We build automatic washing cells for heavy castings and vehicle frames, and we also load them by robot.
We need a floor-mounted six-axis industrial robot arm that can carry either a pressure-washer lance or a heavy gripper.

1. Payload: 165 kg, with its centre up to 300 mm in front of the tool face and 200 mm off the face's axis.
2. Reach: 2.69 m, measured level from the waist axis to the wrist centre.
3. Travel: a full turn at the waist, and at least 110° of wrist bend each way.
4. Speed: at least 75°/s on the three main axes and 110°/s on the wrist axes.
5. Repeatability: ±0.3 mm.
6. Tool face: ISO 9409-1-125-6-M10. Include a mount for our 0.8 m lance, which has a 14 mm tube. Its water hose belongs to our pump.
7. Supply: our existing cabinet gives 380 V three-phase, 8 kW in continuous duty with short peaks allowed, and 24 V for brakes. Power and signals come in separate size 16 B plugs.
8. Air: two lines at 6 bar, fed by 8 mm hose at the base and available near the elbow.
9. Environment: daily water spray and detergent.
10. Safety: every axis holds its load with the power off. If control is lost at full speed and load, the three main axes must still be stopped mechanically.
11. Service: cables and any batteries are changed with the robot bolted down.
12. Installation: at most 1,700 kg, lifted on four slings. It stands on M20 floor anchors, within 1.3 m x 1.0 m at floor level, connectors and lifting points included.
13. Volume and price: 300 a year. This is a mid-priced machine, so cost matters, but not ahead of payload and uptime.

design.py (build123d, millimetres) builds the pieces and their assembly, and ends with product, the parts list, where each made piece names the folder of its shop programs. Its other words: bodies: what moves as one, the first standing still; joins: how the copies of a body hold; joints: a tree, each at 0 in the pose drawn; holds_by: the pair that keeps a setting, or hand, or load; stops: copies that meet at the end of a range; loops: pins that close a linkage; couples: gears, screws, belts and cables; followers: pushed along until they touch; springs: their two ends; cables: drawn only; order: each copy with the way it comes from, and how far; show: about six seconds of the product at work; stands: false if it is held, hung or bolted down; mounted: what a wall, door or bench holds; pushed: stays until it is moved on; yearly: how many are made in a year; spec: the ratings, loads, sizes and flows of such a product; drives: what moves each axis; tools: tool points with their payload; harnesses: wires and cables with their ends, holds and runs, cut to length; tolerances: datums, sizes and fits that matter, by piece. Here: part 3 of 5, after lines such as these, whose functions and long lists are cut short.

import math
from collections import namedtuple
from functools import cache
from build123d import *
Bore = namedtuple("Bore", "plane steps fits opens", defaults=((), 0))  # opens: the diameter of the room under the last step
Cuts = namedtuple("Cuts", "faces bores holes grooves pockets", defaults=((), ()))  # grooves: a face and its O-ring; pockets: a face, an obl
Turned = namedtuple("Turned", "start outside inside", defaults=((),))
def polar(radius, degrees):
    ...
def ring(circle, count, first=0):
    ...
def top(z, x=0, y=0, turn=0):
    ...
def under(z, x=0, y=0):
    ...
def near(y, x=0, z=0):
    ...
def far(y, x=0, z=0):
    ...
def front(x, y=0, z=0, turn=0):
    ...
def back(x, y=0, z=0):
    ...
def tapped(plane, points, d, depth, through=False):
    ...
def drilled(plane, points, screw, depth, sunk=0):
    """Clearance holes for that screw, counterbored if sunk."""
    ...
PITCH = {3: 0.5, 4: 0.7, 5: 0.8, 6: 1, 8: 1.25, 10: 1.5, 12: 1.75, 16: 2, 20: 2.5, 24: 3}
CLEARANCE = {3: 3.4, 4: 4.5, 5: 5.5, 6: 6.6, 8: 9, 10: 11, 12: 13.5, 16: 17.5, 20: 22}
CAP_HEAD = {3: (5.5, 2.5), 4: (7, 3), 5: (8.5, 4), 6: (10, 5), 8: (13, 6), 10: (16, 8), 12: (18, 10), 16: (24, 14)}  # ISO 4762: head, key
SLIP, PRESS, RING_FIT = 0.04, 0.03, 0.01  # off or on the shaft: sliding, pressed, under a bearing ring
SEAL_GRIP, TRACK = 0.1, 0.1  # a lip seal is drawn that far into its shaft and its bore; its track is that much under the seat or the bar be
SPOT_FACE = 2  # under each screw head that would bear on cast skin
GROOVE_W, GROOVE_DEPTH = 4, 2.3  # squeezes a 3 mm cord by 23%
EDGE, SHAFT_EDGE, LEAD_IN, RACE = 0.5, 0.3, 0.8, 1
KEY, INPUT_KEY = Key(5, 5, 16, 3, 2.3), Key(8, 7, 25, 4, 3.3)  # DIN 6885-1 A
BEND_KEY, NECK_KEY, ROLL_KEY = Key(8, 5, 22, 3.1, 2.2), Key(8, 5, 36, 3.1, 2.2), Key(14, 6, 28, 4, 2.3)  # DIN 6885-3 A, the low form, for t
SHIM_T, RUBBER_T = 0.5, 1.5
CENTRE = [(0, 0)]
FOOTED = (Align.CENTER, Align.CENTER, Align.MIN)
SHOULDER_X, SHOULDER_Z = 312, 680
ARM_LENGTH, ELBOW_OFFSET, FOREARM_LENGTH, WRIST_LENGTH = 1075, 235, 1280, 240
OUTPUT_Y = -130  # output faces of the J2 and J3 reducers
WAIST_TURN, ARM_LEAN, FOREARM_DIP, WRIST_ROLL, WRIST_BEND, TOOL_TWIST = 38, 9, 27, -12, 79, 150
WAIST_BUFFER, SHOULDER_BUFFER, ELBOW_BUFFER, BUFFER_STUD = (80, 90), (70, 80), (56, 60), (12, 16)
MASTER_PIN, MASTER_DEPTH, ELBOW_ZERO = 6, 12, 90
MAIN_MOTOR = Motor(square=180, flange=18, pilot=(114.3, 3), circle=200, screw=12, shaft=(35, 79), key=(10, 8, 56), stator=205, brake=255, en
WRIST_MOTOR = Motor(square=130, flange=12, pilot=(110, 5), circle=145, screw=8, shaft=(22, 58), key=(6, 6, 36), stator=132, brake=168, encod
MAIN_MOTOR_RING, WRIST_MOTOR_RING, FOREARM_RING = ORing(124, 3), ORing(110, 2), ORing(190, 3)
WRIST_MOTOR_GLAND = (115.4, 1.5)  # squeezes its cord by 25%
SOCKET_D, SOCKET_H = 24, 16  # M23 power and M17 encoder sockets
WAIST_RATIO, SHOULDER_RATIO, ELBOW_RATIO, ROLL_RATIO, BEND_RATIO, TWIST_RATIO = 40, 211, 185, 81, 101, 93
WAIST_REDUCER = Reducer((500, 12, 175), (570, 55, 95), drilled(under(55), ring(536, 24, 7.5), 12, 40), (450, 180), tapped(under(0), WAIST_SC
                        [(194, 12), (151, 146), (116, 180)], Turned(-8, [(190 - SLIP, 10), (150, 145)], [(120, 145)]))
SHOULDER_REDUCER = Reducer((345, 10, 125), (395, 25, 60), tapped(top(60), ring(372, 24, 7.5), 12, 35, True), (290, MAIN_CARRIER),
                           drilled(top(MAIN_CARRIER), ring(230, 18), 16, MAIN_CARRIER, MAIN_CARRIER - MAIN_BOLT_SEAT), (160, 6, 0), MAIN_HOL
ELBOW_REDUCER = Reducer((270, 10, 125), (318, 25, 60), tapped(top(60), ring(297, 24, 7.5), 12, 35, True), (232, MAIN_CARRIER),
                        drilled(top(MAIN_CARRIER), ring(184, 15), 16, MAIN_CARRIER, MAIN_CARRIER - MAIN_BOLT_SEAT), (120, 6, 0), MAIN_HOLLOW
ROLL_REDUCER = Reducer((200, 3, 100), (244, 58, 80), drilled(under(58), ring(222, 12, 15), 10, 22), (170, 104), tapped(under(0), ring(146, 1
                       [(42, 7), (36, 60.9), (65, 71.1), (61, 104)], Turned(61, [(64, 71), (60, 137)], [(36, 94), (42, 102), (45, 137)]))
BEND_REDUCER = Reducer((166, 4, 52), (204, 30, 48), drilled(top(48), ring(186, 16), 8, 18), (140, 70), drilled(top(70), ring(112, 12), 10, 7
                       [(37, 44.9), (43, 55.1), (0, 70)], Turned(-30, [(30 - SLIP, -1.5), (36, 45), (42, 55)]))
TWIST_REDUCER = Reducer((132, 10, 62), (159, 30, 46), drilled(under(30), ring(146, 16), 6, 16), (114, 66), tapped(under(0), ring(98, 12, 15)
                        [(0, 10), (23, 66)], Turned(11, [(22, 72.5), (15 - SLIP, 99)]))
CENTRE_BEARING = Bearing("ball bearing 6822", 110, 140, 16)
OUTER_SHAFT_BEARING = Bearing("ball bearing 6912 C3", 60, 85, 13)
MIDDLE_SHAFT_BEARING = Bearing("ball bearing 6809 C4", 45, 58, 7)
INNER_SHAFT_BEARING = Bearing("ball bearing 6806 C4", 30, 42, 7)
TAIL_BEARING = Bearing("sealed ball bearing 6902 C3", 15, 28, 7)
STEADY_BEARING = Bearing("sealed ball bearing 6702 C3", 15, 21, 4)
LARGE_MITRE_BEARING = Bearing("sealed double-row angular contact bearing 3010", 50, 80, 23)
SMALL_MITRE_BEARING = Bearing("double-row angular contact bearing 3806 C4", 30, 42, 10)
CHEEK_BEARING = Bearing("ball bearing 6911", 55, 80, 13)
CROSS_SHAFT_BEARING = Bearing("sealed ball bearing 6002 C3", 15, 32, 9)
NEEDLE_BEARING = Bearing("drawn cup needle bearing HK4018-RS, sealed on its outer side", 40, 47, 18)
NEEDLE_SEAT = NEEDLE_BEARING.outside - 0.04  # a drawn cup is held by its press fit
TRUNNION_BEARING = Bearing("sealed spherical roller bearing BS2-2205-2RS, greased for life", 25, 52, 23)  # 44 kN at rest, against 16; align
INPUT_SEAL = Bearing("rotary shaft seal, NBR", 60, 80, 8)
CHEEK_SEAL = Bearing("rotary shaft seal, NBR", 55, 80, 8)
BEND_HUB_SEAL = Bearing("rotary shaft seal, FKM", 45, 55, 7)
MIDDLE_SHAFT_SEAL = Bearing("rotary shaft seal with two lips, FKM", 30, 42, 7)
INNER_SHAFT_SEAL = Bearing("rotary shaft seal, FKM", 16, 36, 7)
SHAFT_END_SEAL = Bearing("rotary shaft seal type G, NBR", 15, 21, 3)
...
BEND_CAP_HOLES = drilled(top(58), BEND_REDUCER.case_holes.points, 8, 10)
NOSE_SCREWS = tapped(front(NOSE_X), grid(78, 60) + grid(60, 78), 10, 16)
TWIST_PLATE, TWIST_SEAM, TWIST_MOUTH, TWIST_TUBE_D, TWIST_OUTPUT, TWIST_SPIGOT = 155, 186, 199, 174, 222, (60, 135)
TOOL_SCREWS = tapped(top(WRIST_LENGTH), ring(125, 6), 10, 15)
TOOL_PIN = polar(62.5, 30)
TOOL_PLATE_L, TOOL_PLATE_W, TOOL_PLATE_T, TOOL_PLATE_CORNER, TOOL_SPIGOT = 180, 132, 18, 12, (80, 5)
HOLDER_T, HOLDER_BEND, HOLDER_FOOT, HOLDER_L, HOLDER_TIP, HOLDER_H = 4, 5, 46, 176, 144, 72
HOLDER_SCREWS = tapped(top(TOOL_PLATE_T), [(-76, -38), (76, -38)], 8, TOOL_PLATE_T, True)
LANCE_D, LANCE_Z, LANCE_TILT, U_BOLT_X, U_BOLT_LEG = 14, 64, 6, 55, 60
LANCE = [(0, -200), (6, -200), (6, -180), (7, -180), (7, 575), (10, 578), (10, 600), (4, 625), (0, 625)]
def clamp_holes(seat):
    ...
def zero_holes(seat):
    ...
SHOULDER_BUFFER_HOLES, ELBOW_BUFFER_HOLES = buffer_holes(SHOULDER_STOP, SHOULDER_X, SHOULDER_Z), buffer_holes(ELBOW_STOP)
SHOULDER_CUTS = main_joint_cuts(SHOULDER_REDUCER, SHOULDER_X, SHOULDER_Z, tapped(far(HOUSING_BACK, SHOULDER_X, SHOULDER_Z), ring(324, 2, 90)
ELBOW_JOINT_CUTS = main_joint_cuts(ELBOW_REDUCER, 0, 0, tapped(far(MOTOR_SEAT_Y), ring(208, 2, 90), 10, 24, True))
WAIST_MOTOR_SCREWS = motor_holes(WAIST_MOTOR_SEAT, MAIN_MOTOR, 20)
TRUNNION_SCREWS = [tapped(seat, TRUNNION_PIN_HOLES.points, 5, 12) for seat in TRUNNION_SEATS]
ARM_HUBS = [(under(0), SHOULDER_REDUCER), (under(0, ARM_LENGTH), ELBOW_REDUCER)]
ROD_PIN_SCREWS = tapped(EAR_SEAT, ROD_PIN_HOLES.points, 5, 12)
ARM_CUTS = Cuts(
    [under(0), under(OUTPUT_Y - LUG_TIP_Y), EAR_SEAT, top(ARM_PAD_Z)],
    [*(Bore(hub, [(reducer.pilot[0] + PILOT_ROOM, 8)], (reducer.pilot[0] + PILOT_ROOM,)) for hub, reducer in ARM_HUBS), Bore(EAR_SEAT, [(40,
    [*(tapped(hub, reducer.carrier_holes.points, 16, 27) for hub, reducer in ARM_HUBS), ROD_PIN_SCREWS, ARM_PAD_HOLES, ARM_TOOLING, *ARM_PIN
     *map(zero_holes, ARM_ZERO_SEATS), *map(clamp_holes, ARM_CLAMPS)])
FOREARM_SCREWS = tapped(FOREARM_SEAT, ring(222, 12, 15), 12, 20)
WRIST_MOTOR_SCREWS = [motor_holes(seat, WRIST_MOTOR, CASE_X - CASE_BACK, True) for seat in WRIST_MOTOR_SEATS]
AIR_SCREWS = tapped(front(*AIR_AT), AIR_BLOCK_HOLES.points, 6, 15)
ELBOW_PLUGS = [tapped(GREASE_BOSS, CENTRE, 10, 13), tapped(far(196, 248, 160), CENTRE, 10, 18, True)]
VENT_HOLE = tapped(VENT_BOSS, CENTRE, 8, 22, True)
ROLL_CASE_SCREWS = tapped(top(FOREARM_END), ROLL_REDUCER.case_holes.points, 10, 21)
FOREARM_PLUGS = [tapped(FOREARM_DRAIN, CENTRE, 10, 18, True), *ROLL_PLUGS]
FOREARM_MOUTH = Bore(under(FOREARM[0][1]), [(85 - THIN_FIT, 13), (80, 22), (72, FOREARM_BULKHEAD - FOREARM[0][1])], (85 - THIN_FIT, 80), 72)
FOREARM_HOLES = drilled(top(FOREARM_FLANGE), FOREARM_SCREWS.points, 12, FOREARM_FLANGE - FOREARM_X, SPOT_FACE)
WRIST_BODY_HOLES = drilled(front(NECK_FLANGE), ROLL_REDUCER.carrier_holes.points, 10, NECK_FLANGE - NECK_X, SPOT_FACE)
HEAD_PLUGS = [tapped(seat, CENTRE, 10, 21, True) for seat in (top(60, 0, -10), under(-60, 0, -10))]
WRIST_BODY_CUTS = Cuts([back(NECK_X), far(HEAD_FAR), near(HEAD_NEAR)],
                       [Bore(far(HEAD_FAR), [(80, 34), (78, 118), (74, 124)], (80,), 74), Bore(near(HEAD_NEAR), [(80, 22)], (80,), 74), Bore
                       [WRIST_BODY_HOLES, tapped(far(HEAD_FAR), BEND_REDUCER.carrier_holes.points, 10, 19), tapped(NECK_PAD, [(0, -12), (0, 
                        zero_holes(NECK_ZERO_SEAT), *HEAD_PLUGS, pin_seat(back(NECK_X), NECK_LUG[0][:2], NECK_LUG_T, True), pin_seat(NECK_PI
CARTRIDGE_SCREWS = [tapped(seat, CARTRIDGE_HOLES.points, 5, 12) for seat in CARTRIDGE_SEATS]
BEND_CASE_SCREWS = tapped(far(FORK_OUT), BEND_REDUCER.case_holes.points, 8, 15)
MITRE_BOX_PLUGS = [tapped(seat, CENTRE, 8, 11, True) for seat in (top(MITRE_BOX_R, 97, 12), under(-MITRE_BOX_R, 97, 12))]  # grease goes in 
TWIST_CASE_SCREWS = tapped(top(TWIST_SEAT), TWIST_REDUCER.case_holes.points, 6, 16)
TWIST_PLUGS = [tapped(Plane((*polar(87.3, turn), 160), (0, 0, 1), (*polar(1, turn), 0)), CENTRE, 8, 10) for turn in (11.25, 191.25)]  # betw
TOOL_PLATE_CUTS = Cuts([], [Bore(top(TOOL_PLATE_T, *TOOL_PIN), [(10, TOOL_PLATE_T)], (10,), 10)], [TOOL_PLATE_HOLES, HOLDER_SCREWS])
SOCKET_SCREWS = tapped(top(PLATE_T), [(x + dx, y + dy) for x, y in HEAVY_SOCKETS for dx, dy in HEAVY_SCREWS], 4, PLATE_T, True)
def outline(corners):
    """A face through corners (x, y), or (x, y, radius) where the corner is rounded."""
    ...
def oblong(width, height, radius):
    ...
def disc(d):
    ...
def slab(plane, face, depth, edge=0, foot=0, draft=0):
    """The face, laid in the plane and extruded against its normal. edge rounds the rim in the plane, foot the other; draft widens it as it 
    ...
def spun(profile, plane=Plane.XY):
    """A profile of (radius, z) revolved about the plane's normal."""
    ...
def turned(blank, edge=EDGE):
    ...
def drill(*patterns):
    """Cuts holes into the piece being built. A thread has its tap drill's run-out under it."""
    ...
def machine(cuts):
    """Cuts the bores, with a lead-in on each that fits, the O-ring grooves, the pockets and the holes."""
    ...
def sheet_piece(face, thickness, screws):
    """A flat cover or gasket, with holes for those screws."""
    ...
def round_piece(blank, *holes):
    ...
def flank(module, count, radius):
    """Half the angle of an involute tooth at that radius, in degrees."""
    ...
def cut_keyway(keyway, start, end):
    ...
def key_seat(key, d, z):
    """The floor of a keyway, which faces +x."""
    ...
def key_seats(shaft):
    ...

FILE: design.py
# ================================================================ tool and clamps
def tool_plate_outline():
    with BuildSketch(mode=Mode.PRIVATE) as sketch:
        Rectangle(TOOL_PLATE_L, TOOL_PLATE_W)
        chamfer(sketch.vertices(), TOOL_PLATE_CORNER)
    return sketch.face()


def make_tool_plate():
    with BuildPart() as plate:
        extrude(tool_plate_outline(), TOOL_PLATE_T, dir=(0, 0, 1))
        extrude(disc(TOOL_SPIGOT[0] - SLIP), TOOL_SPIGOT[1], dir=(0, 0, -1))
        machine(TOOL_PLATE_CUTS)
    return plate.part


def make_lance_holder():
    """An angle: its foot lies on the tool plate, and the lance is strapped to its leg."""
    face, outer = -LANCE_D / 2, HOLDER_BEND + HOLDER_T
    with BuildPart() as holder:
        extrude(Plane.YZ * outline([(face - HOLDER_FOOT, 0), (face, 0, outer), (face, HOLDER_H), (face - HOLDER_T, HOLDER_H), (face - HOLDER_T, HOLDER_T, HOLDER_BEND),
                                    (face - HOLDER_FOOT, HOLDER_T)]), HOLDER_L / 2, both=True)
        chamfer(holder.edges().filter_by(Axis.Y).group_by(Axis.Z)[-1], (HOLDER_L - HOLDER_TIP) / 2)
        drill(drilled(top(HOLDER_T), HOLDER_SCREWS.points, 8, HOLDER_T), drilled(near(face - HOLDER_T), U_BOLT_HOLES, 6, HOLDER_T))
    return holder.part


def make_zero_plate():
    return sheet_piece(oblong(*ZERO_PLATE[:2], 3), ZERO_PLATE[2], zero_holes(top(0)))


def make_clamp_plate():
    with BuildPart() as plate:
        with BuildSketch():
            RectangleRounded(*CLAMP_PLATE[:2], 3)
            with Locations(*CLAMP_SCREWS):
                Circle(CLEARANCE[5] / 2, mode=Mode.SUBTRACT)
        extrude(amount=CLAMP_PLATE[2])
    return plate.part


def saddle_section(bundle):
    with BuildSketch(mode=Mode.PRIVATE) as sketch:
        Rectangle(SADDLE_W, SADDLE_H, align=(Align.CENTER, Align.MIN))
        with Locations((0, SADDLE_H)):
            SlotOverall(2 * bundle, bundle, rotation=90, mode=Mode.SUBTRACT)
    return sketch.face()


def saddle(bundle):
    with BuildPart() as block:
        extrude(Plane.YZ * saddle_section(bundle), SADDLE_L / 2, both=True)
        drill(SADDLE_HOLES)
    return block.part


def make_trunk_saddle():
    return saddle(TRUNK_D)


def make_jacket_saddle():
    return saddle(JACKET_D)


def make_branch_saddle():
    return saddle(BRANCH_D)


# ================================================================ bought parts
@cache
def make_cap_screw(d, length):
    head, key = CAP_HEAD[d]
    with BuildPart() as screw:
        revolve(Plane.XZ * outline([(0, -length), (d / 2 - 0.6, -length), (d / 2, 0.6 - length), (d / 2, 0), (head / 2, 0), (head / 2, 0.9 * d), (0.44 * head, d), (0, d)]), Axis.Z)
        with BuildSketch(top(d)):
            RegularPolygon(key / 2, 6, major_radius=False)
        extrude(amount=-0.55 * d, mode=Mode.SUBTRACT)
    return screw.part


def make_shoulder_screw():
    (thread, length), (head, height, key) = PIVOT_THREAD, PIVOT_HEAD
    with BuildPart() as screw:
        add(turned(Turned(-PIVOT_L - length, [(thread, -PIVOT_L), (PIVOT_D - SLIP, 0), (head, height)])))
        with BuildSketch(top(height)):
            RegularPolygon(key / 2, 6, major_radius=False)
        extrude(amount=-0.6 * height, mode=Mode.SUBTRACT)
    return screw.part


def make_eye_bolt():
    bore, stock, height = EYE_BOLT_RING
    with BuildPart() as bolt:
        add(turned(EYE_BOLT))
        with Locations(near(0, 0, height)):
            Torus((bore + stock) / 2, stock / 2)
    return bolt.part


def make_buffer(d, height):
    return round_piece(Turned(-BUFFER_STUD[1], [(BUFFER_STUD[0], 0), (d, height)]))


def make_plug(d, length):
    with BuildPart() as plug:
        add(turned(Turned(-length, [(d, 0)])))
        with BuildSketch():
            RegularPolygon(d / 4, 6, major_radius=False)
        extrude(amount=-0.4 * d, mode=Mode.SUBTRACT)
    return plug.part


def make_nut(d, flats, height):
    with BuildPart() as nut:
        with BuildSketch():
            RegularPolygon(flats / 2, 6, major_radius=False)
            Circle(d / 2, mode=Mode.SUBTRACT)
        extrude(amount=height)
    return nut.part


def make_standoff():
    with BuildPart() as standoff:
        add(make_nut(3, 5.5, STANDOFF_H))
        Cylinder(1.5, 2 * PLATE_T)
    return standoff.part


def make_dowel(d, length):
    return round_piece(Turned(0, [(d, length)]))


def make_key(width, height, length):
    with BuildPart() as key:
        with BuildSketch():
            SlotOverall(length, width)
        extrude(amount=height)
    return key.part


def make_inner_ring(bearing):
    rim = 0.7 * bearing.bore + 0.3 * bearing.outside
    return round_piece(Turned(0, [(rim, 1), (rim - RACE, bearing.width - 1), (rim, bearing.width)], [(bearing.bore, bearing.width)]))


def make_outer_ring(bearing):
    """With the balls and their cage, as a band that runs in the inner ring's groove."""
    race, balls = 0.3 * bearing.bore + 0.7 * bearing.outside, 0.7 * bearing.bore + 0.3 * bearing.outside - RACE + 0.06
    return round_piece(Turned(0, [(bearing.outside, bearing.width)], [(race, 1.03), (balls, bearing.width - 1.03), (race, bearing.width)]))


def make_needle_bearing():
    return round_piece(Turned(0, [(NEEDLE_BEARING.outside, NEEDLE_BEARING.width)], [(NEEDLE_BEARING.bore + 0.03, NEEDLE_BEARING.width)]))


def make_lip_seal(seal):
    """Its back is at z = 0, and its open side, toward the grease, is +z."""
    shaft, bore = seal.bore / 2 - SEAL_GRIP, seal.outside / 2 + SEAL_GRIP
    with BuildPart() as lip:
        revolve(Plane.XZ * outline([(shaft + across * (bore - shaft), along * seal.width) for across, along in SEAL_SECTION]), Axis.Z)
    return lip.part


def make_tube_boot():
    with BuildPart() as boot:
        revolve(Plane.XZ * outline([(r + BOOT_WALL, z) for r, z in TUBE_BOOT] + TUBE_BOOT[::-1]), Axis.Z)
    return boot.part


def make_hose_clip(d):
    """The band and the housing of its worm."""
    width, thickness = BOOT_CLIP
    with BuildPart() as clip:
        extrude(disc(d + 2 * thickness) - disc(d), width, dir=(0, 0, 1))
        add(slab(top(width, 0, d / 2 + 4.5), oblong(20, 8, 2), width))
    return clip.part


def make_o_ring(bore, cord):
    with BuildPart() as o_ring:
        Torus((bore + cord) / 2, cord / 2)
    return o_ring.part


def motor_section(motor):
    """A square frame with its corners cut back to clear the flange screws."""
    with BuildSketch(mode=Mode.PRIVATE) as sketch:
        Rectangle(motor.square - 4, motor.square - 4)
        chamfer(sketch.vertices(), 0.29 * motor.square)
    return sketch.face()


def motor_sockets(motor):
    """Mouths of the power and the encoder socket."""
    return front(motor.square / 2 + SOCKET_H, 0, motor.stator - 28), front(0.34 * motor.square + SOCKET_H, 0, (motor.brake + motor.encoder) / 2)


def make_motor_stator(motor):
    with BuildPart() as stator:
        extrude(oblong(motor.square, motor.square, 10), motor.flange, dir=(0, 0, 1))
        extrude(motor_section(motor), motor.stator, dir=(0, 0, 1))
        add(turned(Turned(-motor.pilot[1], [(motor.pilot[0] - SLIP, 1)])))
        add(slab(motor_sockets(motor)[0], disc(SOCKET_D), SOCKET_H + 4))
        add(slab(motor_sockets(motor)[0].offset(4 - SOCKET_H), oblong(32, 32, 3), 8))
        add(turned(Turned(-motor.pilot[1], [(motor.shaft[0] + 0.1, 28), (motor.rotor + 1, motor.stator - 16), (motor.shaft[0] + 0.1, motor.stator)]), 0), mode=Mode.SUBTRACT)
        drill(drilled(top(motor.flange), ring(motor.circle, 4, 45), motor.screw, motor.flange))
    return stator.part


def make_motor_rotor(motor):
    (d, length), (width, height, key) = motor.shaft, motor.key
    with BuildPart() as rotor:
        add(turned(Turned(-length, [(d + RING_FIT, 28.5), (motor.rotor, motor.stator - 16.5), (d, motor.brake - 2), (10, motor.encoder - 12)])))
        add(Plane((d / 2 + 0.38 * height - height, 0, key / 2 + 4 - length), (0, 0, 1), (1, 0, 0)) * make_key(width, height, key))
    return rotor.part


def make_motor_brake(motor):
    with BuildPart() as brake:
        extrude(top(motor.stator) * (motor_section(motor) - disc(motor.shaft[0] + 0.2)), motor.brake - motor.stator, dir=(0, 0, 1))
        chamfer([e for f in brake.faces().filter_by(Axis.Z) for e in f.outer_wire().edges()], 1.5)
    return brake.part


def make_motor_encoder(motor):
    with BuildPart() as encoder:
        add(slab(top(motor.encoder), disc(0.68 * motor.square), motor.encoder - motor.brake, edge=5))
        add(slab(motor_sockets(motor)[1], disc(SOCKET_D - 6), SOCKET_H + 4))
        add(slab(top(motor.encoder - 10), disc(10.4), motor.encoder - motor.brake), mode=Mode.SUBTRACT)
    return encoder.part


def main_bearing(reducer):
    """From and to of the band where the case's angular-contact bearings hold the carrier."""
    return reducer.case[1] + 12, reducer.case[2] - 12


def make_reducer_case(reducer, pin=None):
    """With a hole through its flange where the mastering pin passes."""
    holes = [drilled(under(reducer.flange[1]), [pin], MASTER_PIN, reducer.flange[2] - reducer.flange[1])] if pin else []
    (body, start, end), (flange, seat, shoulder), carrier, band = reducer.case, reducer.flange, reducer.carrier[0], main_bearing(reducer)
    return round_piece(Turned(start, [(body - SLIP, seat), (flange, shoulder), (body - SLIP, end)], [(carrier + 0.06, band[0]), (carrier - 3.9, band[1]), (carrier + 0.06, end)]), reducer.case_holes, *holes)


def make_reducer_carrier(reducer, *holes):
    (d, length), band = reducer.carrier, main_bearing(reducer)
    with BuildPart() as carrier:
        add(turned(Turned(0, [(d - SLIP, band[0] - 0.05), (d - 4, band[1] + 0.05), (d - SLIP, length)], reducer.hollow)))
        if reducer.pilot:
            pilot, height, bore = reducer.pilot
            add(turned(Turned(-height, [(pilot - SLIP, 1)], [(bore, 1)])))
        drill(reducer.carrier_holes, *holes)
    return carrier.part

def make_reducer_input(reducer, keyway=None, key=None, holes=()):
    """The input gear, with a keyway (width, floor, from, to) or a key (size, shaft, middle)."""
    with BuildPart() as gear:
        add(turned(reducer.input))
        if keyway:
            cut_keyway(keyway[:2], *keyway[2:])
        if key:
            add(key_seat(*key) * make_key(*key[0][:3]))
        drill(*holes)
    return gear.part


def make_mitre_gear(mitre):
    """Straight teeth on a 45 degree cone, with a tooth on +x."""
    m, count, cone = mitre.module, mitre.count * math.sqrt(2), mitre.module * mitre.count / math.sqrt(2)
    toe = 1 - mitre.face / cone

    def on_cone(share, height, across=0):
        return share * (cone + height) / math.sqrt(2), share * across, share * (cone - height) / math.sqrt(2)

    half = [polar(cone + h * m, 180 / count - flank(m, count, cone + h * m)) for h in (-1.25, -0.6, 0, 0.6, 1.3)]
    gap = half + [(x, -y) for x, y in half[::-1]]
    space = Solid.make_loft([Wire.make_polygon([on_cone(share, x - cone, y) for x, y in gap]) for share in (toe - 0.05, 1.05)], ruled=True)
    rim = [on_cone(share, h * m)[::2] for share, h in ((toe, -1.4), (toe, 1), (1, 1), (1, -2.2))]
    with BuildPart() as gear:
        revolve(Plane.XZ * outline([(0, rim[0][1]), *rim, (0, rim[-1][1])]), Axis.Z)
        add([Rot(0, 0, 360 * (k + 0.5) / mitre.count) * space for k in range(mitre.count)], mode=Mode.SUBTRACT)
        add(turned(Turned(mitre.blank.start, mitre.blank.outside)))
        add(turned(Turned(0, mitre.blank.inside), 0), mode=Mode.SUBTRACT)
        (bore, end), (mouth, depth), (width, floor) = mitre.blank.inside[-1], mitre.funnel, mitre.keyway
        cut_keyway(mitre.keyway, 0, end)
        add(spun([(0, end - depth), (bore / 2, end - depth), (mouth / 2, end), (0, end)]), mode=Mode.SUBTRACT)
        add(slab(front(floor, 0, end), outline([(width, 0), (-width, 0), (0, -2 * depth - 4)]), floor), mode=Mode.SUBTRACT)  # the keyway's flare
    return gear.part


def make_heavy_socket():
    with BuildPart() as socket:
        add(slab(top(HEAVY_FLANGE[2]), oblong(*HEAVY_FLANGE[:2], 4), HEAVY_FLANGE[2]))
        add(slab(top(29), oblong(43, 93, 5), 25))
        add(slab(top(29), oblong(35, 84, 3), 16), mode=Mode.SUBTRACT)
        add(slab(top(1), oblong(HEAVY_CUT_OUT[0] - 2, HEAVY_CUT_OUT[1] - 2, 3), HEAVY_INSERT + 1))
        drill(drilled(top(HEAVY_FLANGE[2]), HEAVY_SCREWS, 4, HEAVY_FLANGE[2]))
    return socket.part


def make_air_fitting(body, flats=19):
    """A turned body with a hexagon above its thread."""
    with BuildPart() as fitting:
        add(turned(body))
        add(make_nut(flats - 3, flats, 8))
    return fitting.part


def make_lance(profile):
    with BuildPart() as lance:
        revolve(Plane.XZ * outline(profile), Axis.Z)
        Cylinder(2, 2000, mode=Mode.SUBTRACT)
    return lance.part


def make_u_bolt():
    with BuildPart() as bolt:
        with BuildSketch():
            with Locations((U_BOLT_R, 0)):
                Circle(3)
        revolve(axis=Axis.Y, revolution_arc=180)
        with Locations((U_BOLT_R, 0), (-U_BOLT_R, 0)):
            Cylinder(3, U_BOLT_LEG, align=FOOTED)
    return bolt.part


# ================================================================ where the links stand
def point(frame, *at):
    return (frame * Pos(*at)).position


def way(frame, *direction):
    return point(frame, *direction) - frame.position


def spin(degrees):
    return Rot(0, 0, degrees)


def up(z):
    return Pos(0, 0, z)


def meshing(wheel, pinion, toward, phase=0):
    """The turn of a pinion that lies in that direction from a wheel turned by phase."""
    return toward + 180 + (180 + (toward - phase) * wheel.teeth.count) / pinion.teeth.count


FLIP = Rot(180, 0, 0)
BASE = spin(-WAIST_TURN)
WAIST = up(WAIST_Z) * FLIP
ARM = near(OUTPUT_Y, SHOULDER_X, SHOULDER_Z).location * spin(90 + ARM_LEAN)
ELBOW = Pos(point(ARM, ARM_LENGTH, 0, OUTPUT_Y)) * Rot(0, FOREARM_DIP, 0)
LINE = ELBOW * front(0, 0, ELBOW_OFFSET).location  # z along J4, x to the far side
WRIST = ELBOW * Pos(FOREARM_LENGTH, 0, ELBOW_OFFSET) * Rot(WRIST_ROLL, 0, 0)
TILT = WRIST * Rot(0, WRIST_BEND, 0)
NOSE = TILT * Rot(0, 90, 0)  # z along J6
FLANGE = NOSE * spin(TOOL_TWIST)
TOOL = FLANGE * up(WRIST_LENGTH)
LANCE_ON_TOOL = up(LANCE_Z) * Rot(0, 90 - LANCE_TILT, 0)
PANEL = BASE * BOX_FACE.location * up(RUBBER_T)
HATCH_SEAT, FLOOR_SEAT = PANEL * HATCH_SCREWS.plane.location, BASE * FLOOR_COVER_SCREWS.plane.location
LEVER = BASE * near(LEVER_Y, 0, LEVER_Z).location * spin(LEVER_TIP)
BOARD = PANEL * Pos(*BOARD_AT, -STANDOFF_H) * Rot(0, 180, 0)

TRUNNION, CRANK_PIN = Vector(TRUNNION_X, BALANCER_Y, TRUNNION_Z), point(ARM, *CRANK, OUTPUT_Y - BALANCER_Y)
ROD_WAY = (CRANK_PIN - TRUNNION).normalized()
BALANCER = Plane(TRUNNION, Vector(0, 1, 0).cross(ROD_WAY), ROD_WAY).location
EYE = Plane(CRANK_PIN, ROD_WAY, (0, -1, 0)).location
EYE_REACH = round((CRANK_PIN - TRUNNION).length - ROD.outside[2][1], 2)
EYE_OUTLINE = [(0, 0, EYE_R), (6 - EYE_REACH, EYE_SHANK / 2 - 6, 6), (6 - EYE_REACH, 6 - EYE_SHANK / 2, 6)]
EYE_THREAD = tapped(back(-EYE_REACH), CENTRE, ROD_THREAD, 30)
EYE_CUTS = Cuts([], [Bore(top(EYE_W / 2), [(NEEDLE_SEAT, (EYE_W + EYE_GREASE_GAP) / 2 + NEEDLE_BEARING.width), (43, EYE_W)], (NEEDLE_SEAT,), 43)], [EYE_THREAD])
NECK_SPACER = Turned(NECK_SEAT + LARGE_MITRE_BEARING.width, [(79.9, -NECK_X - ROLL_REDUCER.pilot[1] - 0.1)], [(64, -NECK_X - ROLL_REDUCER.pilot[1] - 0.1)])
U_BOLT_R = LANCE_D / 2 + 3
U_BOLTS = [LANCE_ON_TOOL * near(0, 0, z).location for z in (-U_BOLT_X, U_BOLT_X)]
U_BOLT_HOLES = [(leg.X, leg.Z - TOOL_PLATE_T) for bolt in U_BOLTS for side in (-1, 1) for leg in [point(bolt, side * U_BOLT_R, 0, 0)]]

# Frames of the drives: z along each shaft, x toward its key
SHOULDER_DRIVE, ELBOW_DRIVE = far(0, SHOULDER_X, SHOULDER_Z).location * spin(180), ELBOW * far(0).location
WAIST_MOTOR = WAIST_MOTOR_SEAT.location * spin(90)
SHOULDER_MOTOR, ELBOW_MOTOR = SHOULDER_DRIVE * up(MOTOR_SEAT_Y), ELBOW_DRIVE * up(MOTOR_SEAT_Y)
WAIST_ROTOR = WAIST_MOTOR_SEAT.location * spin(meshing(CENTRE_GEAR, WAIST_PINION, WAIST_MOTOR_TURN))
MOTOR_WALL = LINE * up(CASE_BACK)
ROLL_MOTOR, BEND_MOTOR, TWIST_MOTOR = (MOTOR_WALL * Pos(*at) * spin(turn) * FLIP for at, turn in zip(WRIST_MOTORS_AT, (0, 0, 90)))
SHAFT_PHASES = (0, WRIST_ROLL, WRIST_ROLL + 180)
ROLL_SHAFT, BEND_SHAFT, TWIST_SHAFT = (LINE * spin(phase) for phase in SHAFT_PHASES)
WRIST_PAIRS = ((ROLL_WHEEL, ROLL_PINION, ROLL_MOTOR_AT[1]), (BEND_WHEEL, BEND_PINION, BEND_MOTOR_AT[1]), (TWIST_WHEEL, TWIST_PINION, TWIST_MOTOR_AT[1]))
ROLL_ROTOR, BEND_ROTOR, TWIST_ROTOR = (MOTOR_WALL * Pos(*at) * spin(meshing(*pair, phase)) * FLIP for at, pair, phase in zip(WRIST_MOTORS_AT, WRIST_PAIRS, SHAFT_PHASES))
ROLL_DRIVE = up(FOREARM_LENGTH + NECK_X) * FLIP
NECK = WRIST * Plane((0, 0, 0), (0, 1, 0), (-1, 0, 0)).location
BEND_INPUT = WRIST * far(0).location * spin(180 + 180 / LARGE_MITRE.count)
CARTRIDGES = [TILT * near(0, x).location for x in (0, CROSS_X)]
CROSS_PHASE = WRIST_BEND + 180 + 180 / SMALL_MITRE.count
LAY_PHASE = meshing(CROSS_GEAR, CROSS_GEAR, 0, CROSS_PHASE)
CROSS, LAY = CARTRIDGES[0] * spin(CROSS_PHASE), CARTRIDGES[1] * spin(LAY_PHASE)
TWIST_INPUT = TILT * front(CROSS_X, turn=180).location * spin(180 / SMALL_MITRE.count - LAY_PHASE)
TWIST_DRIVE = up(TWIST_OUTPUT) * FLIP
COVER = TILT * near(CHEEK_OUT - GASKET_T).location
TRUNNIONS = [seat.location * up(-TRUNNION_SEAT) for seat in TRUNNION_SEATS]
CLAMPS = [*(("turret", seat.location) for seat in (RISER_CLAMP, *DECK_CLAMPS)), *(("lower arm", ARM * seat.location) for seat in ARM_CLAMPS),
          *(("forearm", ELBOW * seat.location) for seat in ELBOW_CLAMPS), ("base", BASE * BASE_CLAMP.location)]
AIR = ELBOW * AIR_SCREWS.plane.location
HOME = Location()

# ================================================================ parts list: each piece, and the body and place of its copies
PIECES, COPIES, SCREW_SIZES = {}, {}, {}
WHITE, BLACK = "#d9dedc paint", "black paint"
# The iron is EN-GJS-500-7. It yields at 320 MPa; lugs and abutments see 300 at most, with a buffer at half its height
IRON, GEAR_STEEL, ALLOY, ALUMINIUM, MILD = "ductile iron", "case-hardening steel 16MnCr5", "alloy steel 42CrMo4", "aluminium 6061-T6", "mild steel S235"


def made(name, material, finish, *copies, **more):
    PIECES[name], COPIES[name] = {"folder": name.lower().replace(" ", "_"), "material": material, "finish": finish, **more}, list(copies)


def bought(name, what, *copies, **more):
    PIECES[name], COPIES[name] = {"bought": what, **more}, list(copies)


def screws(name, length, grip, *joints, finish="blackened steel", lock=False):
    """Cap screws through grip into the tapped holes of each (body, frame, holes)."""
    d = joints[0][2].d
    SCREW_SIZES[name] = d, length
    bought(name, f"ISO4762 M{d}x{length}" + ", with thread lock" * lock, *((body, frame * holes.plane.location * Pos(*at, grip)) for body, frame, holes in joints for at in holes.points), finish=finish)


def o_rings(name, size, *copies):
    bought(name, "ORING {}x{}".format(*size), *copies, material="rubber NBR", finish="black rubber")


def ports(*chambers):
    """Body and place of a plug for each hole of each (body, frame, holes, ...)."""
    return [(body, frame * holes.plane.location * Pos(*at)) for body, frame, *patterns in chambers for holes in patterns for at in holes.points]


def threads(*patterns):
    return [{"male": False, "d": holes.d, "pitch": PITCH[holes.d], "from": point(holes.plane.location, *at, 0), "to": point(holes.plane.location, *at, -holes.depth)}
            for holes in patterns if holes.tapped for at in holes.points]


def stud(d, start, end, x=0):
    return {"male": True, "d": d, "pitch": PITCH[d], "from": [x, 0, start], "to": [x, 0, end]}


def sized(part):
    return f"{part.kind}, {part.bore} x {part.outside} x {part.width}"


def bearings(name, bearing, grams, *seats):
    """Both rings, for each (body of the inner ring, body of the outer ring, place)."""
    for k, (side, share) in enumerate((("inner", 0.25), ("outer", 0.75))):
        bought(f"{name} {side} ring", sized(bearing), *((seat[k], seat[2]) for seat in seats), material="bearing steel", finish="ground steel", grams=round(grams * share))


def lip_seals(name, seal, grams, *copies):
    bought(name, sized(seal), *copies, material="rubber " + seal.kind.split()[-1], finish="black rubber", grams=grams)


def servo(axis, what, grams, body, place, rotor):
    for part, share in (("stator", 0.55), ("rotor", 0.25), ("brake", 0.17), ("encoder", 0.03)):
        bought(f"{axis} motor {part}", what, (f"{axis.lower()} rotor", rotor) if part == "rotor" else (body, place), material="steel",
               finish="bright steel" if part == "rotor" else BLACK, grams=round(grams * share))


def cycloidal(axis, reducer, what, grams, case, carrier, gear, more=((), ())):
    for part, copy, share, holes in (("case", case, 0.43, [reducer.case_holes]), ("carrier", carrier, 0.55, [reducer.carrier_holes, *more[0]]), ("input gear", gear, 0.02, more[1])):
        bought(f"{axis} reducer {part}", f"{what}, with angular contact main bearings, lip seals and case O-ring", copy, material="steel", finish="blackened steel", grams=round(grams * share), threads=threads(*holes))


# Base and waist
GUARD_TUBE_SCREWS = tapped(top(WAIST_REDUCER.carrier[1]), GUARD_TUBE_HOLES.points, 6, 14)
CENTRE_GEAR_SCREWS = tapped(under(WAIST_REDUCER.input.start), CENTRE_GEAR_HOLES.points, 8, 18, True)
MAIN_SERVO = "AC servo motor 180 frame, 380 V, 5.5 kW, 35 N m rated, 110 N m peak, 3000 rpm at most, with 24 V brake 50 N m and 17-bit absolute encoder"
WRIST_SERVO = "AC servo motor 130 frame, 380 V, 2 kW, 9.5 N m rated, 28.6 N m peak, 3000 rpm at most, with 24 V brake 16 N m and 17-bit absolute encoder"
made("Base", IRON, BLACK, ("base", BASE))
made("Transport bar", MILD, BLACK, *(("base", BASE * Pos(0, y, BASE_FOOT)) for y in (BAR_Y, -BAR_Y)))
made("Transport bracket", MILD, BLACK, *(("base", BASE * near(y).location) for y in (BAR_Y + BAR_W / 2 + BRACKET_T, -BAR_Y - BAR_W / 2)))
screws("Transport screw", 50, BAR_T - BAR_HOLES.sink[1], ("base", BASE, BAR_SCREWS))
bought("Eye bolt", "lifting eye bolt DIN 580 M20, C15E, 1200 kg", *ports(("base", BASE, EYE_BOLT_HOLES)), material="steel", finish="zinc steel", grams=450,
       threads=[stud(EYE_BOLT_HOLES.d, 0, EYE_BOLT.start)])
cycloidal("Waist", WAIST_REDUCER, f"hollow cycloidal reducer, RV type, {WAIST_RATIO}:1, 6860 N m", 140000, ("base", BASE * WAIST), ("turret", WAIST), ("waist input", WAIST),
          ([GUARD_TUBE_SCREWS], [CENTRE_GEAR_SCREWS]))
screws("Waist case screw", 60, WAIST_REDUCER.case_holes.depth, ("base", BASE, WAIST_CASE_SCREWS))
made("Guard tube", "steel C45", "blackened steel", ("turret", HOME))
screws("Guard tube screw", 20, GUARD_TUBE_HOLES.depth, ("turret", WAIST, GUARD_TUBE_SCREWS))
o_rings("Tube head O-ring", TUBE_HEAD_RING, ("turret", up(TUBE_HEAD_RING_Z)))
o_rings("Tube foot O-ring", TUBE_FOOT_RING, ("turret", up(TUBE_FOOT_RING_Z)))
made("Centre gear", GEAR_STEEL, "steel", ("waist input", HOME))
screws("Centre gear screw", 30, 14, ("waist input", WAIST, CENTRE_GEAR_SCREWS))
bearings("Centre gear bearing", CENTRE_BEARING, 500, ("turret", "waist input", up(CENTRE_GEAR.blank.inside[1][1])))
made("Turret", IRON, WHITE, ("turret", HOME))
screws("Turret screw", 60, TURRET_SCREWS.depth - TURRET_SCREWS.sink[1], ("turret", WAIST, WAIST_REDUCER.carrier_holes))
servo("Waist", MAIN_SERVO, 27000, "turret", WAIST_MOTOR, WAIST_ROTOR)
made("Waist pinion", GEAR_STEEL, "steel", ("waist rotor", WAIST_ROTOR))

# Shoulder, lower arm and elbow
made("Lower arm", IRON, WHITE, ("lower arm", ARM))
cycloidal("Shoulder", SHOULDER_REDUCER, f"cycloidal reducer, RV type, {SHOULDER_RATIO}:1, 7000 N m", 95000, ("turret", SHOULDER_DRIVE * up(OUTPUT_Y)),
          ("lower arm", ARM * ARM_HUBS[0][0].location), ("shoulder rotor", SHOULDER_DRIVE * up(OUTPUT_Y)))
cycloidal("Elbow", ELBOW_REDUCER, f"cycloidal reducer, RV type, {ELBOW_RATIO}:1, 4900 N m", 57000, ("forearm", ELBOW_DRIVE * up(OUTPUT_Y)),
          ("lower arm", ARM * ARM_HUBS[1][0].location), ("elbow rotor", ELBOW_DRIVE * up(OUTPUT_Y)))
screws("Output through-bolt", 140, 116, *(("lower arm", ARM, holes) for holes in ARM_CUTS.holes[:2]))
screws("Shoulder case screw", 120, HOUSING_BACK - SPOT_FACE - CASE_SEAT_Y, ("turret", SHOULDER_DRIVE * up(OUTPUT_Y), SHOULDER_REDUCER.case_holes), lock=True)
screws("Elbow case screw", 120, HOUSING_BACK - SPOT_FACE - CASE_SEAT_Y, ("forearm", ELBOW_DRIVE * up(OUTPUT_Y), ELBOW_REDUCER.case_holes), lock=True)
servo("Shoulder", MAIN_SERVO, 27000, "turret", SHOULDER_MOTOR, SHOULDER_MOTOR)
servo("Elbow", MAIN_SERVO, 27000, "forearm", ELBOW_MOTOR, ELBOW_MOTOR)
screws("Main motor screw", 35, MAIN_MOTOR.flange, ("turret", HOME, WAIST_MOTOR_SCREWS), ("turret", HOME, SHOULDER_CUTS.holes[1]), ("forearm", ELBOW, ELBOW_JOINT_CUTS.holes[1]),
       lock=True)  # the thread lock also seals the holes that end in grease
o_rings("Main motor O-ring", MAIN_MOTOR_RING, *((body, place * up(-GROOVE_DEPTH / 2)) for body, place in (("turret", WAIST_MOTOR), ("turret", SHOULDER_MOTOR), ("forearm", ELBOW_MOTOR))))
lip_seals("Input seal", INPUT_SEAL, 36, ("turret", SHOULDER_MOTOR * up(-7) * FLIP), ("forearm", ELBOW_MOTOR * up(-7) * FLIP), ("forearm", LINE * up(934)),
          ("forearm", LINE * FOREARM_MOUTH.plane.location * up(-FOREARM_MOUTH.steps[1][1])))
made("Elbow housing", IRON, WHITE, ("forearm", ELBOW))

# Stops
made("Stop lever", ALLOY, BLACK, ("stop lever", LEVER))
made("Waist dog", ALLOY, "blackened steel", ("turret", DOG_SEAT.location))
screws("Dog screw", 60, DOG_HOLES.depth - SPOT_FACE, ("turret", DOG_SEAT.location, DOG_SCREWS), finish="zinc steel", lock=True)
bought("Stop pivot screw", f"shoulder screw {PIVOT_D} x {PIVOT_L}, M16, ISO 7379, 12.9, with thread lock", *ports(("base", BASE, PIVOT_SEAT)), material="steel", finish="blackened steel", grams=350,
       threads=[stud(PIVOT_THREAD[0], -PIVOT_L, -PIVOT_L - PIVOT_THREAD[1])])
for name, size, grams, seats in (("Waist buffer", WAIST_BUFFER, 670, ("base", BASE, *WAIST_BUFFER_HOLES)), ("Shoulder buffer", SHOULDER_BUFFER, 470, ("turret", HOME, *SHOULDER_BUFFER_HOLES)),
                                 ("Elbow buffer", ELBOW_BUFFER, 240, ("forearm", ELBOW, *ELBOW_BUFFER_HOLES))):
    bought(name, "polyurethane buffer {} x {}, 95 Shore A, on a steel plate with an M12 stud".format(*size), *ports(seats), material="rubber", finish="black rubber", grams=grams,
           threads=[stud(BUFFER_STUD[0], 0, -BUFFER_STUD[1])])

# Balancer
made("Balancer shell", IRON, WHITE, ("balancer", BALANCER))
made("Balancer lid", IRON, WHITE, ("balancer", BALANCER))
screws("Lid screw", 25, LID_HOLES.depth - LID_HOLES.sink[1], ("balancer", BALANCER, LID_SCREWS), finish="zinc steel")
bought("Rod bush", "wrapped composite bush 40 x 44 x 40, PTFE lined, runs dry", *(("balancer", BALANCER * up(z)) for z in ROD_BUSH_AT), material="steel", finish="bronze", grams=78)
bought("Rod wiper", "rod wiper seal 40 x 50 x 7/10, NBR in a steel case", ("balancer", BALANCER), material="rubber NBR", finish="black rubber", grams=14)
made("Wiper cover", MILD, BLACK, ("balancer", BALANCER * WIPER_COVER_SCREWS.plane.location))
screws("Wiper cover screw", 12, WIPER_COVER_T, ("balancer", BALANCER, WIPER_COVER_SCREWS), finish="zinc steel")
for name, spring in SPRINGS.items():
    made(name, "spring steel", BLACK, ("balancer", BALANCER * up(spring.start)))
made("Piston", "steel C45", "blackened steel", ("rod", BALANCER))
made("Balancer rod", ALLOY, "chrome", ("rod", BALANCER), threads=[stud(ROD_THREAD, ROD.start, ROD.outside[0][1]), stud(ROD_THREAD, ROD.outside[3][1], ROD.outside[4][1])])
bought("Piston nut", f"ISO4032 M{ROD_THREAD}, with thread lock", ("rod", BALANCER * up(PISTON.inside[0][1]) * FLIP))
made("Rod eye", "steel C45", WHITE, ("rod", EYE), threads=threads(EYE_THREAD))  # screwed against the rod's shoulder, with thread lock
bought("Needle bearing", sized(NEEDLE_BEARING), *(("rod", side * up(EYE_GREASE_GAP / 2)) for side in (EYE * FLIP, EYE)), material="bearing steel", finish="bright steel", grams=45)
bearings("Trunnion bearing", TRUNNION_BEARING, 260, *(("turret", "balancer", BALANCER * seat.location * FLIP) for seat in SHELL_SEATS))
made("Trunnion pin", ALLOY, WHITE, *(("turret", place) for place in TRUNNIONS))
made("Rod pin", GEAR_STEEL, WHITE, ("lower arm", ARM * Pos(*CRANK)))
screws("Pin cap screw", 12, 3, *(("turret", HOME, holes) for holes in TRUNNION_SCREWS), ("lower arm", ARM, ROD_PIN_SCREWS), finish="zinc steel", lock=True)
bought("Pivot grease plug", "ISO4026 M12x12, with sealing thread lock", *ports((*COPIES["Rod pin"][0], ROD_PIN_PORT)), finish=WHITE)

# Forearm and the three wrist drives
made("Forearm", IRON, WHITE, ("forearm", LINE * spin(-90)))
screws("Forearm screw", 35, FOREARM_HOLES.depth - SPOT_FACE, ("forearm", ELBOW, FOREARM_SCREWS), finish=WHITE, lock=True)
servo("Roll", WRIST_SERVO, 9500, "forearm", ROLL_MOTOR, ROLL_ROTOR)
servo("Bend", WRIST_SERVO, 9500, "forearm", BEND_MOTOR, BEND_ROTOR)
servo("Twist", WRIST_SERVO, 9500, "forearm", TWIST_MOTOR, TWIST_ROTOR)
screws("Wrist motor screw", 25, WRIST_MOTOR.flange, *(("forearm", ELBOW, holes) for holes in WRIST_MOTOR_SCREWS), lock=True)
o_rings("Wrist motor O-ring", WRIST_MOTOR_RING, *(("forearm", place * up(-WRIST_MOTOR_GLAND[1] / 2)) for place in (ROLL_MOTOR, BEND_MOTOR, TWIST_MOTOR)))
screws("Vent screw", 12, 0, ("forearm", ELBOW, VENT_HOLE), finish=WHITE, lock=True)
o_rings("Forearm O-ring", FOREARM_RING, ("forearm", LINE * up(FOREARM_X - GROOVE_DEPTH / 2)))
made("Roll pinion", GEAR_STEEL, "steel", ("roll rotor", ROLL_ROTOR * FLIP * up(-CASE_BACK)))
made("Bend pinion", GEAR_STEEL, "steel", ("bend rotor", BEND_ROTOR * FLIP * up(-CASE_BACK)))
made("Twist pinion", GEAR_STEEL, "steel", ("twist rotor", TWIST_ROTOR * FLIP * up(-CASE_BACK)))
made("Roll gear", GEAR_STEEL, "steel", ("roll shaft", ROLL_SHAFT))
made("Bend gear", GEAR_STEEL, "steel", ("bend shaft", BEND_SHAFT))
made("Twist gear", GEAR_STEEL, "steel", ("twist shaft", TWIST_SHAFT))
made("Outer shaft", ALLOY, "steel", ("roll shaft", ROLL_SHAFT))
made("Middle shaft", ALLOY, "steel", ("bend shaft", BEND_SHAFT))
made("Inner shaft", ALLOY, "steel", ("twist shaft", TWIST_SHAFT))
made("Cross shaft", ALLOY, "steel", ("cross shaft", CROSS), ("lay shaft", LAY))
SHAFTS, KEYS = {"Outer shaft": OUTER_SHAFT, "Middle shaft": MIDDLE_SHAFT, "Inner shaft": INNER_SHAFT, "Cross shaft": CROSS_SHAFT}, {"Key": KEY, "Roll key": ROLL_KEY, "Bend key": BEND_KEY, "Neck key": NECK_KEY}

KEYED = {name: [(f"{shaft}-{k}", body, place * seat.location) for shaft in SHAFTS for k, (body, place) in enumerate(COPIES[shaft], 1) for key, seat in key_seats(SHAFTS[shaft]) if key == size]
         for name, size in KEYS.items()}
for name, size in KEYS.items():
    bought(name, "parallel key DIN6885 A {} x {} x {}, steel C45".format(*size), *(key[1:] for key in KEYED[name]), material="steel C45", finish="bright steel", grams=round(0.0073 * math.prod(size[:3])))
bearings("Outer shaft bearing", OUTER_SHAFT_BEARING, 190, ("roll shaft", "forearm", LINE * up(ROLL_WHEEL.blank.outside[1][1])))
bearings("Middle shaft bearing", MIDDLE_SHAFT_BEARING, 40, ("bend shaft", "roll shaft", LINE * up(ROLL_WHEEL.blank.start)))
bearings("Inner shaft bearing", INNER_SHAFT_BEARING, 26, ("twist shaft", "bend shaft", LINE * up(BEND_WHEEL.blank.start)))
bearings("Tail bearing", TAIL_BEARING, 16, ("twist shaft", "forearm", LINE * up(TAIL_Z)))
bought("Tail shim", "shim ring 15 x 21 x 0.5, steel, DIN 988, thickness chosen at assembly", ("twist shaft", LINE * up(CASE_X)), material="steel", finish="bright steel", grams=0.7)
bearings("Steady bearing", STEADY_BEARING, 4, ("twist shaft", "bend shaft", LINE * up(STEADY_Z)))
cycloidal("Roll", ROLL_REDUCER, f"hollow cycloidal reducer, RV type, {ROLL_RATIO}:1, 1078 N m", 17400, ("forearm", LINE * ROLL_DRIVE), ("wrist", BEND_SHAFT * ROLL_DRIVE), ("roll shaft", ROLL_SHAFT * ROLL_DRIVE))
screws("Roll case screw", 40, ROLL_REDUCER.case_holes.depth, ("forearm", LINE, ROLL_CASE_SCREWS))
lip_seals("Bend hub seal", BEND_HUB_SEAL, 12, ("roll shaft", LINE * up(ROLL_WHEEL.blank.inside[1][1]) * FLIP))
lip_seals("Inner shaft seal", INNER_SHAFT_SEAL, 10, ("bend shaft", LINE * up(BEND_WHEEL.blank.inside[1][1]) * FLIP))
lip_seals("Middle shaft seal", MIDDLE_SHAFT_SEAL, 10, ("roll shaft", LINE * ROLL_DRIVE * up(ROLL_REDUCER.input.inside[0][1] + MIDDLE_SHAFT_SEAL.width) * FLIP), ("wrist", LINE * ROLL_DRIVE))
lip_seals("Shaft end seal", SHAFT_END_SEAL, 1.3, ("bend shaft", LINE * up(MIDDLE_SHAFT.blank.outside[-1][1] - SHAFT_END_SEAL.width)))

# Wrist
LARGE_SEAT, SMALL_SEAT = up(LARGE_MITRE_Z), up(SMALL_MITRE_Z)
TO_DRAWING = "carburised, teeth and seats ground, from a bevel gear maker to drawing"
made("Wrist body", IRON, WHITE, ("wrist", WRIST))
screws("Wrist screw", 35, WRIST_BODY_HOLES.depth - SPOT_FACE, ("wrist", BEND_SHAFT * ROLL_DRIVE, ROLL_REDUCER.carrier_holes), finish=WHITE, lock=True)
made("Neck spacer", ALUMINIUM, "aluminium", ("wrist", NECK))
bought("Neck mitre gear", f"mitre gear module 3, 24 teeth, long hub, {TO_DRAWING}", ("bend shaft", NECK), material=GEAR_STEEL, finish="steel", grams=980)
bought("Large mitre gear", f"mitre gear module 3, 24 teeth, {TO_DRAWING}", ("bend input", BEND_INPUT), material=GEAR_STEEL, finish="steel", grams=560)
bought("Small mitre gear", f"mitre gear module 2.5, 20 teeth, {TO_DRAWING}", ("twist shaft", NECK * spin(180)), ("cross shaft", CROSS), ("lay shaft", LAY), ("twist input", TWIST_INPUT),
       material=GEAR_STEEL, finish="steel", grams=180)
bearings("Large mitre bearing", LARGE_MITRE_BEARING, 380, ("bend shaft", "wrist", NECK * up(NECK_SEAT)), ("bend input", "wrist", BEND_INPUT * LARGE_SEAT))
bearings("Small mitre bearing", SMALL_MITRE_BEARING, 38, *((body, host, place * SMALL_SEAT) for (body, place), host in zip(COPIES["Small mitre gear"], ("bend shaft", "hand", "hand", "hand"))))
for size, shim, grams in (("Large", "50 x 58", 2.7), ("Small", "30 x 34", 0.8)):
    bought(f"{size} mitre shim", f"shim ring {shim} x 0.5, steel, thickness chosen at assembly", *COPIES[f"{size} mitre bearing inner ring"], material="steel", finish="bright steel", grams=grams)
bearings("Cheek bearing", CHEEK_BEARING, 180, ("hand", "wrist", CARTRIDGES[0] * LARGE_SEAT))
lip_seals("Cheek seal", CHEEK_SEAL, 38, ("wrist", CARTRIDGES[0] * up(-HEAD_NEAR - 0.5) * FLIP))
made("Tilting housing", IRON, WHITE, ("hand", TILT))
cycloidal("Bend", BEND_REDUCER, f"cycloidal reducer, RV type, {BEND_RATIO}:1, 1225 N m", 11500, ("hand", TILT * far(HEAD_FAR).location), ("wrist", WRIST * far(HEAD_FAR).location),
          ("bend input", BEND_INPUT * up(HEAD_FAR)))
screws("Bend through-bolt", 70, 54, ("wrist", WRIST, WRIST_BODY_CUTS.holes[1]))
made("Bend cap", ALUMINIUM, WHITE, ("hand", TILT * far(HEAD_FAR).location))
screws("Bend case screw", 40, BEND_REDUCER.case_holes.depth + BEND_CAP_HOLES.depth, ("hand", TILT, BEND_CASE_SCREWS), finish=WHITE)
made("Cartridge", ALLOY, "steel", *(("hand", place) for place in CARTRIDGES))
screws("Cartridge screw", 16, CARTRIDGE_HOLES.depth, *(("hand", TILT, holes) for holes in CARTRIDGE_SCREWS))
bearings("Cross shaft bearing", CROSS_SHAFT_BEARING, 30, *((body, "hand", place * up(CROSS_SHAFT.blank.outside[1][1])) for body, place in COPIES["Cross shaft"]))
made("Cross gear", GEAR_STEEL, "steel", *COPIES["Cross shaft"])
made("Cover gasket", "card", "grey card", ("hand", COVER * up(-GASKET_T)))
made("Wrist cover", ALUMINIUM, WHITE, ("hand", COVER))
screws("Cover screw", 14, COVER_T - 5 + GASKET_T, ("hand", TILT, COVER_SCREWS), finish="zinc steel")
made("Twist housing", IRON, WHITE, ("hand", NOSE))
screws("Nose screw", 25, TWIST_PLATE - SPOT_FACE - NOSE_X, ("hand", TILT, NOSE_SCREWS), finish="zinc steel", lock=True)
cycloidal("Twist", TWIST_REDUCER, f"cycloidal reducer, RV type, {TWIST_RATIO}:1, 490 N m", 6300, ("hand", NOSE * TWIST_DRIVE), ("flange", FLANGE * TWIST_DRIVE),
          ("twist input", TWIST_INPUT * up(-CROSS_X) * TWIST_DRIVE))
screws("Twist case screw", 30, TWIST_REDUCER.case_holes.depth, ("hand", NOSE, TWIST_CASE_SCREWS))
made("Tool flange", ALLOY, "blackened steel", ("flange", FLANGE))
screws("Tool flange screw", 20, 8, ("flange", FLANGE * TWIST_DRIVE, TWIST_REDUCER.carrier_holes))

# Each gear chamber has a port to fill it and one to vent it. The carriers' faces and the wrist's nose are closed with flange sealant.
bought("Grease plug", "ISO4026 M10x10, with sealing thread lock",
       *ports(("turret", HOME, *WAIST_PLUGS, SHOULDER_CUTS.holes[2]), ("forearm", ELBOW, ELBOW_JOINT_CUTS.holes[2], *ELBOW_PLUGS),
              ("forearm", LINE * spin(-90), *FOREARM_PLUGS), ("wrist", WRIST, *HEAD_PLUGS)))
bought("Wrist plug", "ISO4026 M8x8, with sealing thread lock",
       *ports(("hand", COVER, COVER_PLUGS), (*COPIES["Bend cap"][0], BEND_CAP_PLUGS), ("hand", NOSE, *TWIST_PLUGS), ("hand", TILT, *MITRE_BOX_PLUGS)), finish="blackened steel")

ZERO_SEATS = [*(("lower arm", ARM * seat.location) for seat in ARM_ZERO_SEATS), ("wrist", WRIST * NECK_ZERO_SEAT.location)]
made("Zero plate", "brass C260", "brass", *ZERO_SEATS)
screws("Zero plate screw", 8, ZERO_PLATE[2], *((body, place, zero_holes(top(0))) for body, place in ZERO_SEATS), finish="zinc steel")

# Washing tool
made("Tool plate", ALUMINIUM, "aluminium", ("flange", TOOL))
bought("Tool dowel", "ISO2338 10x24", ("flange", TOOL * Pos(*TOOL_PIN, -10)))
screws("Tool screw", 20, 7.5, ("flange", FLANGE, TOOL_SCREWS), lock=True)
made("Lance holder", "stainless steel 304", "stainless steel", ("flange", TOOL * up(TOOL_PLATE_T)))
screws("Holder screw", 20, HOLDER_T, ("flange", TOOL, HOLDER_SCREWS), lock=True)
bought("Lance", "pressure washer lance 0.8 m, 250 bar, with fan nozzle", ("flange", TOOL * LANCE_ON_TOOL), material="stainless steel 304", finish="stainless steel", grams=600, threads=[stud(12, LANCE[2][1], LANCE[0][1])])
bought("Lance grip", "grip with hose swivel for a pressure washer lance", ("flange", TOOL * LANCE_ON_TOOL), material="PP", finish="black plastic", grams=180,
       threads=threads(tapped(top(LANCE[2][1]), CENTRE, 12, 23)))
bought("U-bolt", "U-bolt pipe clip M6 for 14 mm pipe, long legs", *(("flange", TOOL * place) for place in U_BOLTS), material="stainless steel 304", finish="stainless steel", grams=33,
       threads=[stud(6, 6, U_BOLT_LEG, x) for x in (-U_BOLT_R, U_BOLT_R)])
bought("U-bolt nut", "ISO4032 M6", *(("flange", TOOL * place * Pos(x, 0, LANCE_D / 2 + HOLDER_T)) for place in U_BOLTS for x in (-U_BOLT_R, U_BOLT_R)))

# Connector plate, battery board and harness clamps
made("Connector plate", MILD, BLACK, ("base", PANEL))
screws("Connector plate screw", 16, PLATE_T + RUBBER_T, ("base", BASE, PLATE_SCREWS), finish="zinc steel")
for name, place in (("Plate gasket", PANEL * up(-RUBBER_T)), ("Hatch gasket", HATCH_SEAT), ("Floor gasket", FLOOR_SEAT)):
    made(name, "rubber NBR", "black rubber", ("base", place))
made("Battery hatch", MILD, BLACK, ("base", HATCH_SEAT * up(RUBBER_T)))
screws("Hatch screw", 10, HATCH_T + RUBBER_T, ("base", PANEL, HATCH_SCREWS), finish="zinc steel")
made("Floor cover", MILD, BLACK, ("base", FLOOR_SEAT * up(RUBBER_T)))
screws("Floor cover screw", 12, FLOOR_COVER_T + RUBBER_T, ("base", BASE, FLOOR_COVER_SCREWS), finish="zinc steel")
bought("Tube boot", f"conical cable boot 110 to {TRUNK_D}, NBR", ("turret", HOME), material="rubber NBR", finish="black rubber", grams=185)
for name, size, z, grams in zip(("Boot clip", "Boot neck clip"), ("100-120", "25-40"), BOOT_CLIP_Z, (32, 17)):
    bought(name, f"worm drive hose clip DIN 3017, {size}, band 9, stainless", ("turret", up(z)), material="stainless steel 304", finish="stainless steel", grams=grams)
bought("Power socket", "heavy-duty bulkhead socket size 16 B, 40 crimp contacts and PE, 500 V 16 A", ("base", PANEL * Pos(*HEAVY_SOCKETS[0], PLATE_T)), material="aluminium", finish="grey paint", grams=260)
bought("Signal socket", "heavy-duty bulkhead socket size 16 B, 40 crimp contacts, 250 V 10 A", ("base", PANEL * Pos(*HEAVY_SOCKETS[1], PLATE_T)), material="aluminium", finish="grey paint", grams=240)
EARTH_POINT = BASE * far(BOX_WALL - BOX_W / 2, *EARTH_AT).location  # masked from paint
screws("Earth stud", 30, 0, ("base", BASE, EARTH_HOLE), finish="zinc steel")
bought("Earth lock washer", "serrated lock washer DIN 6798 A 6.4", ("base", EARTH_POINT), material="spring steel", finish="zinc steel", grams=0.4)
bought("Earth nut", "ISO4032 M6", ("base", EARTH_POINT * up(EARTH_WASHER_T + EARTH_LUG_T)))
screws("Socket screw", 10, HEAVY_FLANGE[2], ("base", PANEL, SOCKET_SCREWS), finish="zinc steel")
made("Battery board", "FR4", "green", ("base", BOARD))
bought("Standoff", f"hexagon standoff M3 x {STANDOFF_H}, male-female, 5.5 across flats, brass", *(("base", BOARD * Pos(*at, -STANDOFF_H)) for at in BOARD_HOLES), material="brass", finish="brass", grams=2.5,
       threads=[stud(3, 0, -PLATE_T), *threads(tapped(top(STANDOFF_H), CENTRE, 3, 8))])
screws("Board screw", 6, BOARD_T, ("base", BOARD, tapped(top(0), BOARD_HOLES, 3, 8)), finish="zinc steel")
NICKEL_BRASS = {"material": "brass", "finish": "chrome"}
bought("Air inlet", "push-in bulkhead union for 8 mm hose, M20", *(("base", PANEL * Pos(*at, PLATE_T)) for at in AIR_INLETS), **NICKEL_BRASS, grams=75, threads=[stud(BULKHEAD_D, 0, -FITTING_H)])
bought("Air inlet nut", "lock nut M20, 24 across flats, 5 thick", *(("base", PANEL * Pos(*at) * FLIP) for at in AIR_INLETS), **NICKEL_BRASS, grams=8, threads=threads(tapped(top(5), CENTRE, BULKHEAD_D, 5)))
made("Air block", ALUMINIUM, WHITE, ("forearm", AIR))
screws("Air block screw", 35, AIR_BLOCK[2], ("forearm", ELBOW, AIR_SCREWS), finish="zinc steel")
for name, what, holes, grams in (("Air coupling", "quick coupling DN 7 with shut-off valve, M12", AIR_OUTLETS, 110), ("Hose fitting", "push-in fitting for 8 mm hose, M12", AIR_FEEDS, 40)):
    bought(name, what, *(("forearm", AIR * holes.plane.location * Pos(*at)) for at in holes.points), **NICKEL_BRASS, grams=grams, threads=[stud(12, 0, -FITTING_STUD)])
SADDLES = [("Trunk saddle", TRUNK_D, [1, 9]), ("Jacket saddle", JACKET_D, [3, 4, 5, 6]), ("Branch saddle", BRANCH_D, [2, 7, 8])]
for name, _, numbers in SADDLES:
    made(name, "acetal (POM)", "grey plastic", *(CLAMPS[k - 1] for k in numbers))
made("Clamp plate", MILD, WHITE, *((body, place * up(SADDLE_H)) for body, place in CLAMPS))
screws("Clamp screw", 60, SADDLE_H + CLAMP_PLATE[2], *((body, place, clamp_holes(top(0))) for body, place in CLAMPS), lock=True)


def placed(name, shape=None):
    shape = make_cap_screw(*SCREW_SIZES[name]) if shape is None else shape
    return [place * shape for _, place in COPIES[name]]


def every(name, first=1, last=None):
    return [f"{name}-{k}" for k in range(first, (last or len(COPIES[name])) + 1)]


# ================================================================ order of assembly
def put(copies, frame=None, travel=0, direction=(0, 0, 1)):
    """The copies come along a direction of that frame, from travel away; a negative travel is the other side."""
    step = {"put": [copies] if isinstance(copies, str) else copies}
    return step if frame is None else {**step, "from": way(frame, *direction) * math.copysign(1, travel), "travel": abs(travel)}


def fit(name, first=1, last=None, travel=None):
    """Copies that come along their own axis."""
    return put(every(name, first, last), COPIES[name][first - 1][1], travel or SCREW_SIZES[name][1] + 2)


def singly(name, travel=None):
    return [fit(name, k, k, travel) for k in range(1, len(COPIES[name]) + 1)]


def group(name, steps, *way_in):
    return [{"group": name, "steps": steps}, put("@" + name, *way_in)]


def rings(name, k=1):
    return [f"{name} inner ring-{k}", f"{name} outer ring-{k}"]


def reducer_unit(axis):
    return [f"{axis} reducer {part}-1" for part in ("case", "carrier", "input gear")]


def motor_unit(axis):
    return [f"{axis} motor {part}-1" for part in ("stator", "rotor", "brake", "encoder")]


def geared_motor(axis, place, gear="pinion", travel=120):
    """The gear is shrunk on at the bench, and goes in with its motor."""
    return group(f"{axis} motor", [put(motor_unit(axis)), put(f"{axis} {gear}-1", place, -90)], place, travel)


def small_mitre(k, place, travel):
    """The bearing is pressed on its gear at the bench, by the inner ring. The outer ring then slides into its seat, which is warmed to 80 C."""
    bearing = put(rings("Small mitre bearing", k), COPIES["Small mitre gear"][k - 1][1], 20)
    return group(f"small mitre {k}", [put(f"Small mitre gear-{k}"), fit("Small mitre shim", k, k, 20), bearing], place, travel)


def cartridge_unit(k):
    place = CARTRIDGES[k - 1]
    shaft = group(f"cross shaft {k}", [put(f"Cross shaft-{k}"), fit("Key", 1 + 2 * k, 1 + 2 * k, 10), *small_mitre(k + 1, place, -40)], place, -120)
    return [*group(f"cartridge {k}", [put(f"Cartridge-{k}"), *shaft, put(rings("Cross shaft bearing", k), place, 40),
                                      fit("Key", 2 + 2 * k, 2 + 2 * k, 10)], place, 130), fit("Cartridge screw", 4 * k - 3, 4 * k)]


PLUG_STEPS = singly("Grease plug", 15)
